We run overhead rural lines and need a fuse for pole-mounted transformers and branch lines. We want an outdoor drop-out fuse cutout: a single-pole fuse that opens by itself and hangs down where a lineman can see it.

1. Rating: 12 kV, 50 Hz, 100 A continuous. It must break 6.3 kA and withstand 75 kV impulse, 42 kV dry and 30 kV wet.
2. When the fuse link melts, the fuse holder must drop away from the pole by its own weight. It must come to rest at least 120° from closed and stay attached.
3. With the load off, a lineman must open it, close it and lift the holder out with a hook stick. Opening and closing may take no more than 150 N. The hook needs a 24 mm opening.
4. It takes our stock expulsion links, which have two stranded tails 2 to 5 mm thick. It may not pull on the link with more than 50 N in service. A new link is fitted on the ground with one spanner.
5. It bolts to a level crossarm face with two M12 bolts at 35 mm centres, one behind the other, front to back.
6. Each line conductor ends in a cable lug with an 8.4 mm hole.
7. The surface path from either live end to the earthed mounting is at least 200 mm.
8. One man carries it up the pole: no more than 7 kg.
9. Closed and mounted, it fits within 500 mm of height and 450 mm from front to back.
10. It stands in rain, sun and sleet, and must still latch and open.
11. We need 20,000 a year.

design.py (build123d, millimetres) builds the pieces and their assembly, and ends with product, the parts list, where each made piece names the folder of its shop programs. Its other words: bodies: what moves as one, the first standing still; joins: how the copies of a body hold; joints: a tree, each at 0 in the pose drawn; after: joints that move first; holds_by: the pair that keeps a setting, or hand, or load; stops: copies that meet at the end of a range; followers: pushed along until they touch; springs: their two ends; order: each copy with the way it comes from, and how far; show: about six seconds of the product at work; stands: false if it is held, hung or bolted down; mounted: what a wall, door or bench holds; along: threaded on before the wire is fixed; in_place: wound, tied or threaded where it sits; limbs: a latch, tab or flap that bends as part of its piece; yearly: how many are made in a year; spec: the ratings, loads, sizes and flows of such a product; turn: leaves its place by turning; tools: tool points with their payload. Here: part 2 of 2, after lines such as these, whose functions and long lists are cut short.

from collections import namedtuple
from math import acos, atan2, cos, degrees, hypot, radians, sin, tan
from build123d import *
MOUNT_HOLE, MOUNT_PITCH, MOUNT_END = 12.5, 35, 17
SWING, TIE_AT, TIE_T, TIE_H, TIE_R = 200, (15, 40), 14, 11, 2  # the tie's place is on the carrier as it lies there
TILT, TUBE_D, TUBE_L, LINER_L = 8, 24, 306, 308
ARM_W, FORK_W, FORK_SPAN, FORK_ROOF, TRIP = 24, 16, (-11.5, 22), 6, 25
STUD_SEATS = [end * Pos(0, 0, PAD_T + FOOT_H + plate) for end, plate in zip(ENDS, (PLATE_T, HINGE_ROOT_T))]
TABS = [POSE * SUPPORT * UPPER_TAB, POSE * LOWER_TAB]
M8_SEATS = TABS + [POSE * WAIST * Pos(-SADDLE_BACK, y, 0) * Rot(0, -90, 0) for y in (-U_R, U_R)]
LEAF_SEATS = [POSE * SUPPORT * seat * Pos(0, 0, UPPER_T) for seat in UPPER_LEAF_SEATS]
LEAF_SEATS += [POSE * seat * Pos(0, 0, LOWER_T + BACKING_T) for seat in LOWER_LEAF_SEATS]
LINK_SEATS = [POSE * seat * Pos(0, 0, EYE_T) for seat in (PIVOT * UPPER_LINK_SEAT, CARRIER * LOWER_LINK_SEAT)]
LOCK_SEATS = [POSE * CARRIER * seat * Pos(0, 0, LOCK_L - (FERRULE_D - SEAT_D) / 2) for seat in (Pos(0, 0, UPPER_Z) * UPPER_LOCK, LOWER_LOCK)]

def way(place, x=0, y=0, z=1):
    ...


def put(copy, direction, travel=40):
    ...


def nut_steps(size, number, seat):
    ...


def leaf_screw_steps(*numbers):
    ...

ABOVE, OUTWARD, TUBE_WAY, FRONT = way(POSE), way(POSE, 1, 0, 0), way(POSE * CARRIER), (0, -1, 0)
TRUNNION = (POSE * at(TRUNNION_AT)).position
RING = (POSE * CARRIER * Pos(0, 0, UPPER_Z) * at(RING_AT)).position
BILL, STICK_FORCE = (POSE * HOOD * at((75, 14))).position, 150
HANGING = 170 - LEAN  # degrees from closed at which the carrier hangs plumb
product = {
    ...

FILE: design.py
    "order": [
        {"put": ["Insulator-1"]},
        put("Stud-1", ABOVE), {"put": ["Cement-1"], "in_place": "poured"},
        put("Stud-2", -ABOVE), {"put": ["Cement-2"], "in_place": "poured"},
        {"group": "mount", "steps": [{"put": ["Saddle-1"]}, put("Bracket-1", -OUTWARD)]},
        {"group": "band", "steps": [{"put": ["U-bolt-1"]}, {"put": ["Sleeve-1"], "along": "U-bolt-1"}]},
        put("@band", OUTWARD, 120), put("@mount", -OUTWARD, 60),
        *nut_steps(8, 3, M8_SEATS[2]), *nut_steps(8, 4, M8_SEATS[3]),
        {"group": "upper contact", "steps": [
            {"put": ["Support-1"]},
            *[put(copy, way(LEAF_SEATS[0])) for copy in ("Contact spring-1", "Upper leaf-1")], *leaf_screw_steps(1, 2),
            put("Hood spring-1", -OUTWARD, 30), put("Hood-1", ABOVE), put("Hood rivet-1", FRONT),
            put("Terminal clamp-1", -way(TABS[0])), put("Terminal bolt-1", -way(TABS[0])), *nut_steps(8, 1, TABS[0])]},
        {"group": "lower contact", "steps": [
            {"put": ["Hinge-1"]},
            put("Lower leaf-1", ABOVE), put("Backing leaf-1", ABOVE), *leaf_screw_steps(3, 4),
            put("Terminal clamp-2", -way(TABS[1])), put("Terminal bolt-2", -way(TABS[1])), *nut_steps(8, 2, TABS[1])]},
        put("End pad-2", -ABOVE, 50), put("@lower contact", -ABOVE, 100), *nut_steps(10, 2, STUD_SEATS[1]),
        {"group": "carrier", "steps": [
            {"put": ["Liner-1"]}, {"put": ["Fuse tube-1"], "in_place": "wound"},
            put("Upper ferrule-1", TUBE_WAY), put("Lower ferrule-1", -TUBE_WAY, 60),
            *[put(f"Lock screw-{n}", way(seat)) for n, seat in enumerate(LOCK_SEATS, 1)],
            put("Torsion spring-1", TUBE_WAY), put("Contact arm-1", TUBE_WAY), put("Arm rivet-1", FRONT),
            put("Link body-1", -TUBE_WAY, LINER_L + 20), put("Link head-1", TUBE_WAY, 60),  # threaded in as one
            *[put(f"{kind}-{n}", way(seat)) for n, seat in enumerate(LINK_SEATS, 1) for kind in ("Link washer", "Spring washer M6", "Link screw")]]},
        {"put": ["@carrier"], "path": [ABOVE * 28, OUTWARD * 60], "turn": {"at": TRUNNION, "axis": (0, 1, 0), "angle": HANGING}},
        # The raised carrier lines the upper contact up before its nut is tightened
        put("End pad-1", ABOVE, 50), put("@upper contact", ABOVE, 80), *nut_steps(10, 1, STUD_SEATS[0]),
    ],
    "show": [
        {"move": {"trip": TRIP}, "seconds": 0.6},  # the link melts
        {"move": {"drop": SWING}, "seconds": 1.4},
        {"move": {"drop": HANGING}, "seconds": 0.7},
        {"move": {"trip": 0}, "seconds": 0.6},
        {"move": {"drop": 0}, "seconds": 2.3},  # the blade lifts the hood by its ramp
        {"move": {"drop": 0}, "seconds": 0.7},  # the catch falls behind it
    ],
    "stands": False,
    "mounted": ["Bracket-1"],
    "spec": {
        "volts": 12000, "amps": 100, "hz": 50, "ka": 6.3, "bil_kv": 75, "watts_lost": 15, "cooling": "AN", "grams": 6000,
        "mates": [["Bracket-1", f"holes {MOUNT_PITCH}"],
                  *[[f"Terminal bolt-{n}", "stud M8", tab.position, way(tab)] for n, tab in enumerate(TABS, 1)]],
        "loads": [{"on": "Upper ferrule-1", "newtons": STICK_FORCE, "way": -OUTWARD, "at": RING},  # the stick closes it
                  {"on": "Hood-1", "newtons": STICK_FORCE, "way": ABOVE, "at": BILL}],  # and opens it
        # The carrier is swung open before the stick lifts it out
        "swap": {"pull": ABOVE, "grip": "Upper ferrule-1", "release": "lift", "live": False, "tools": True},
    },
}
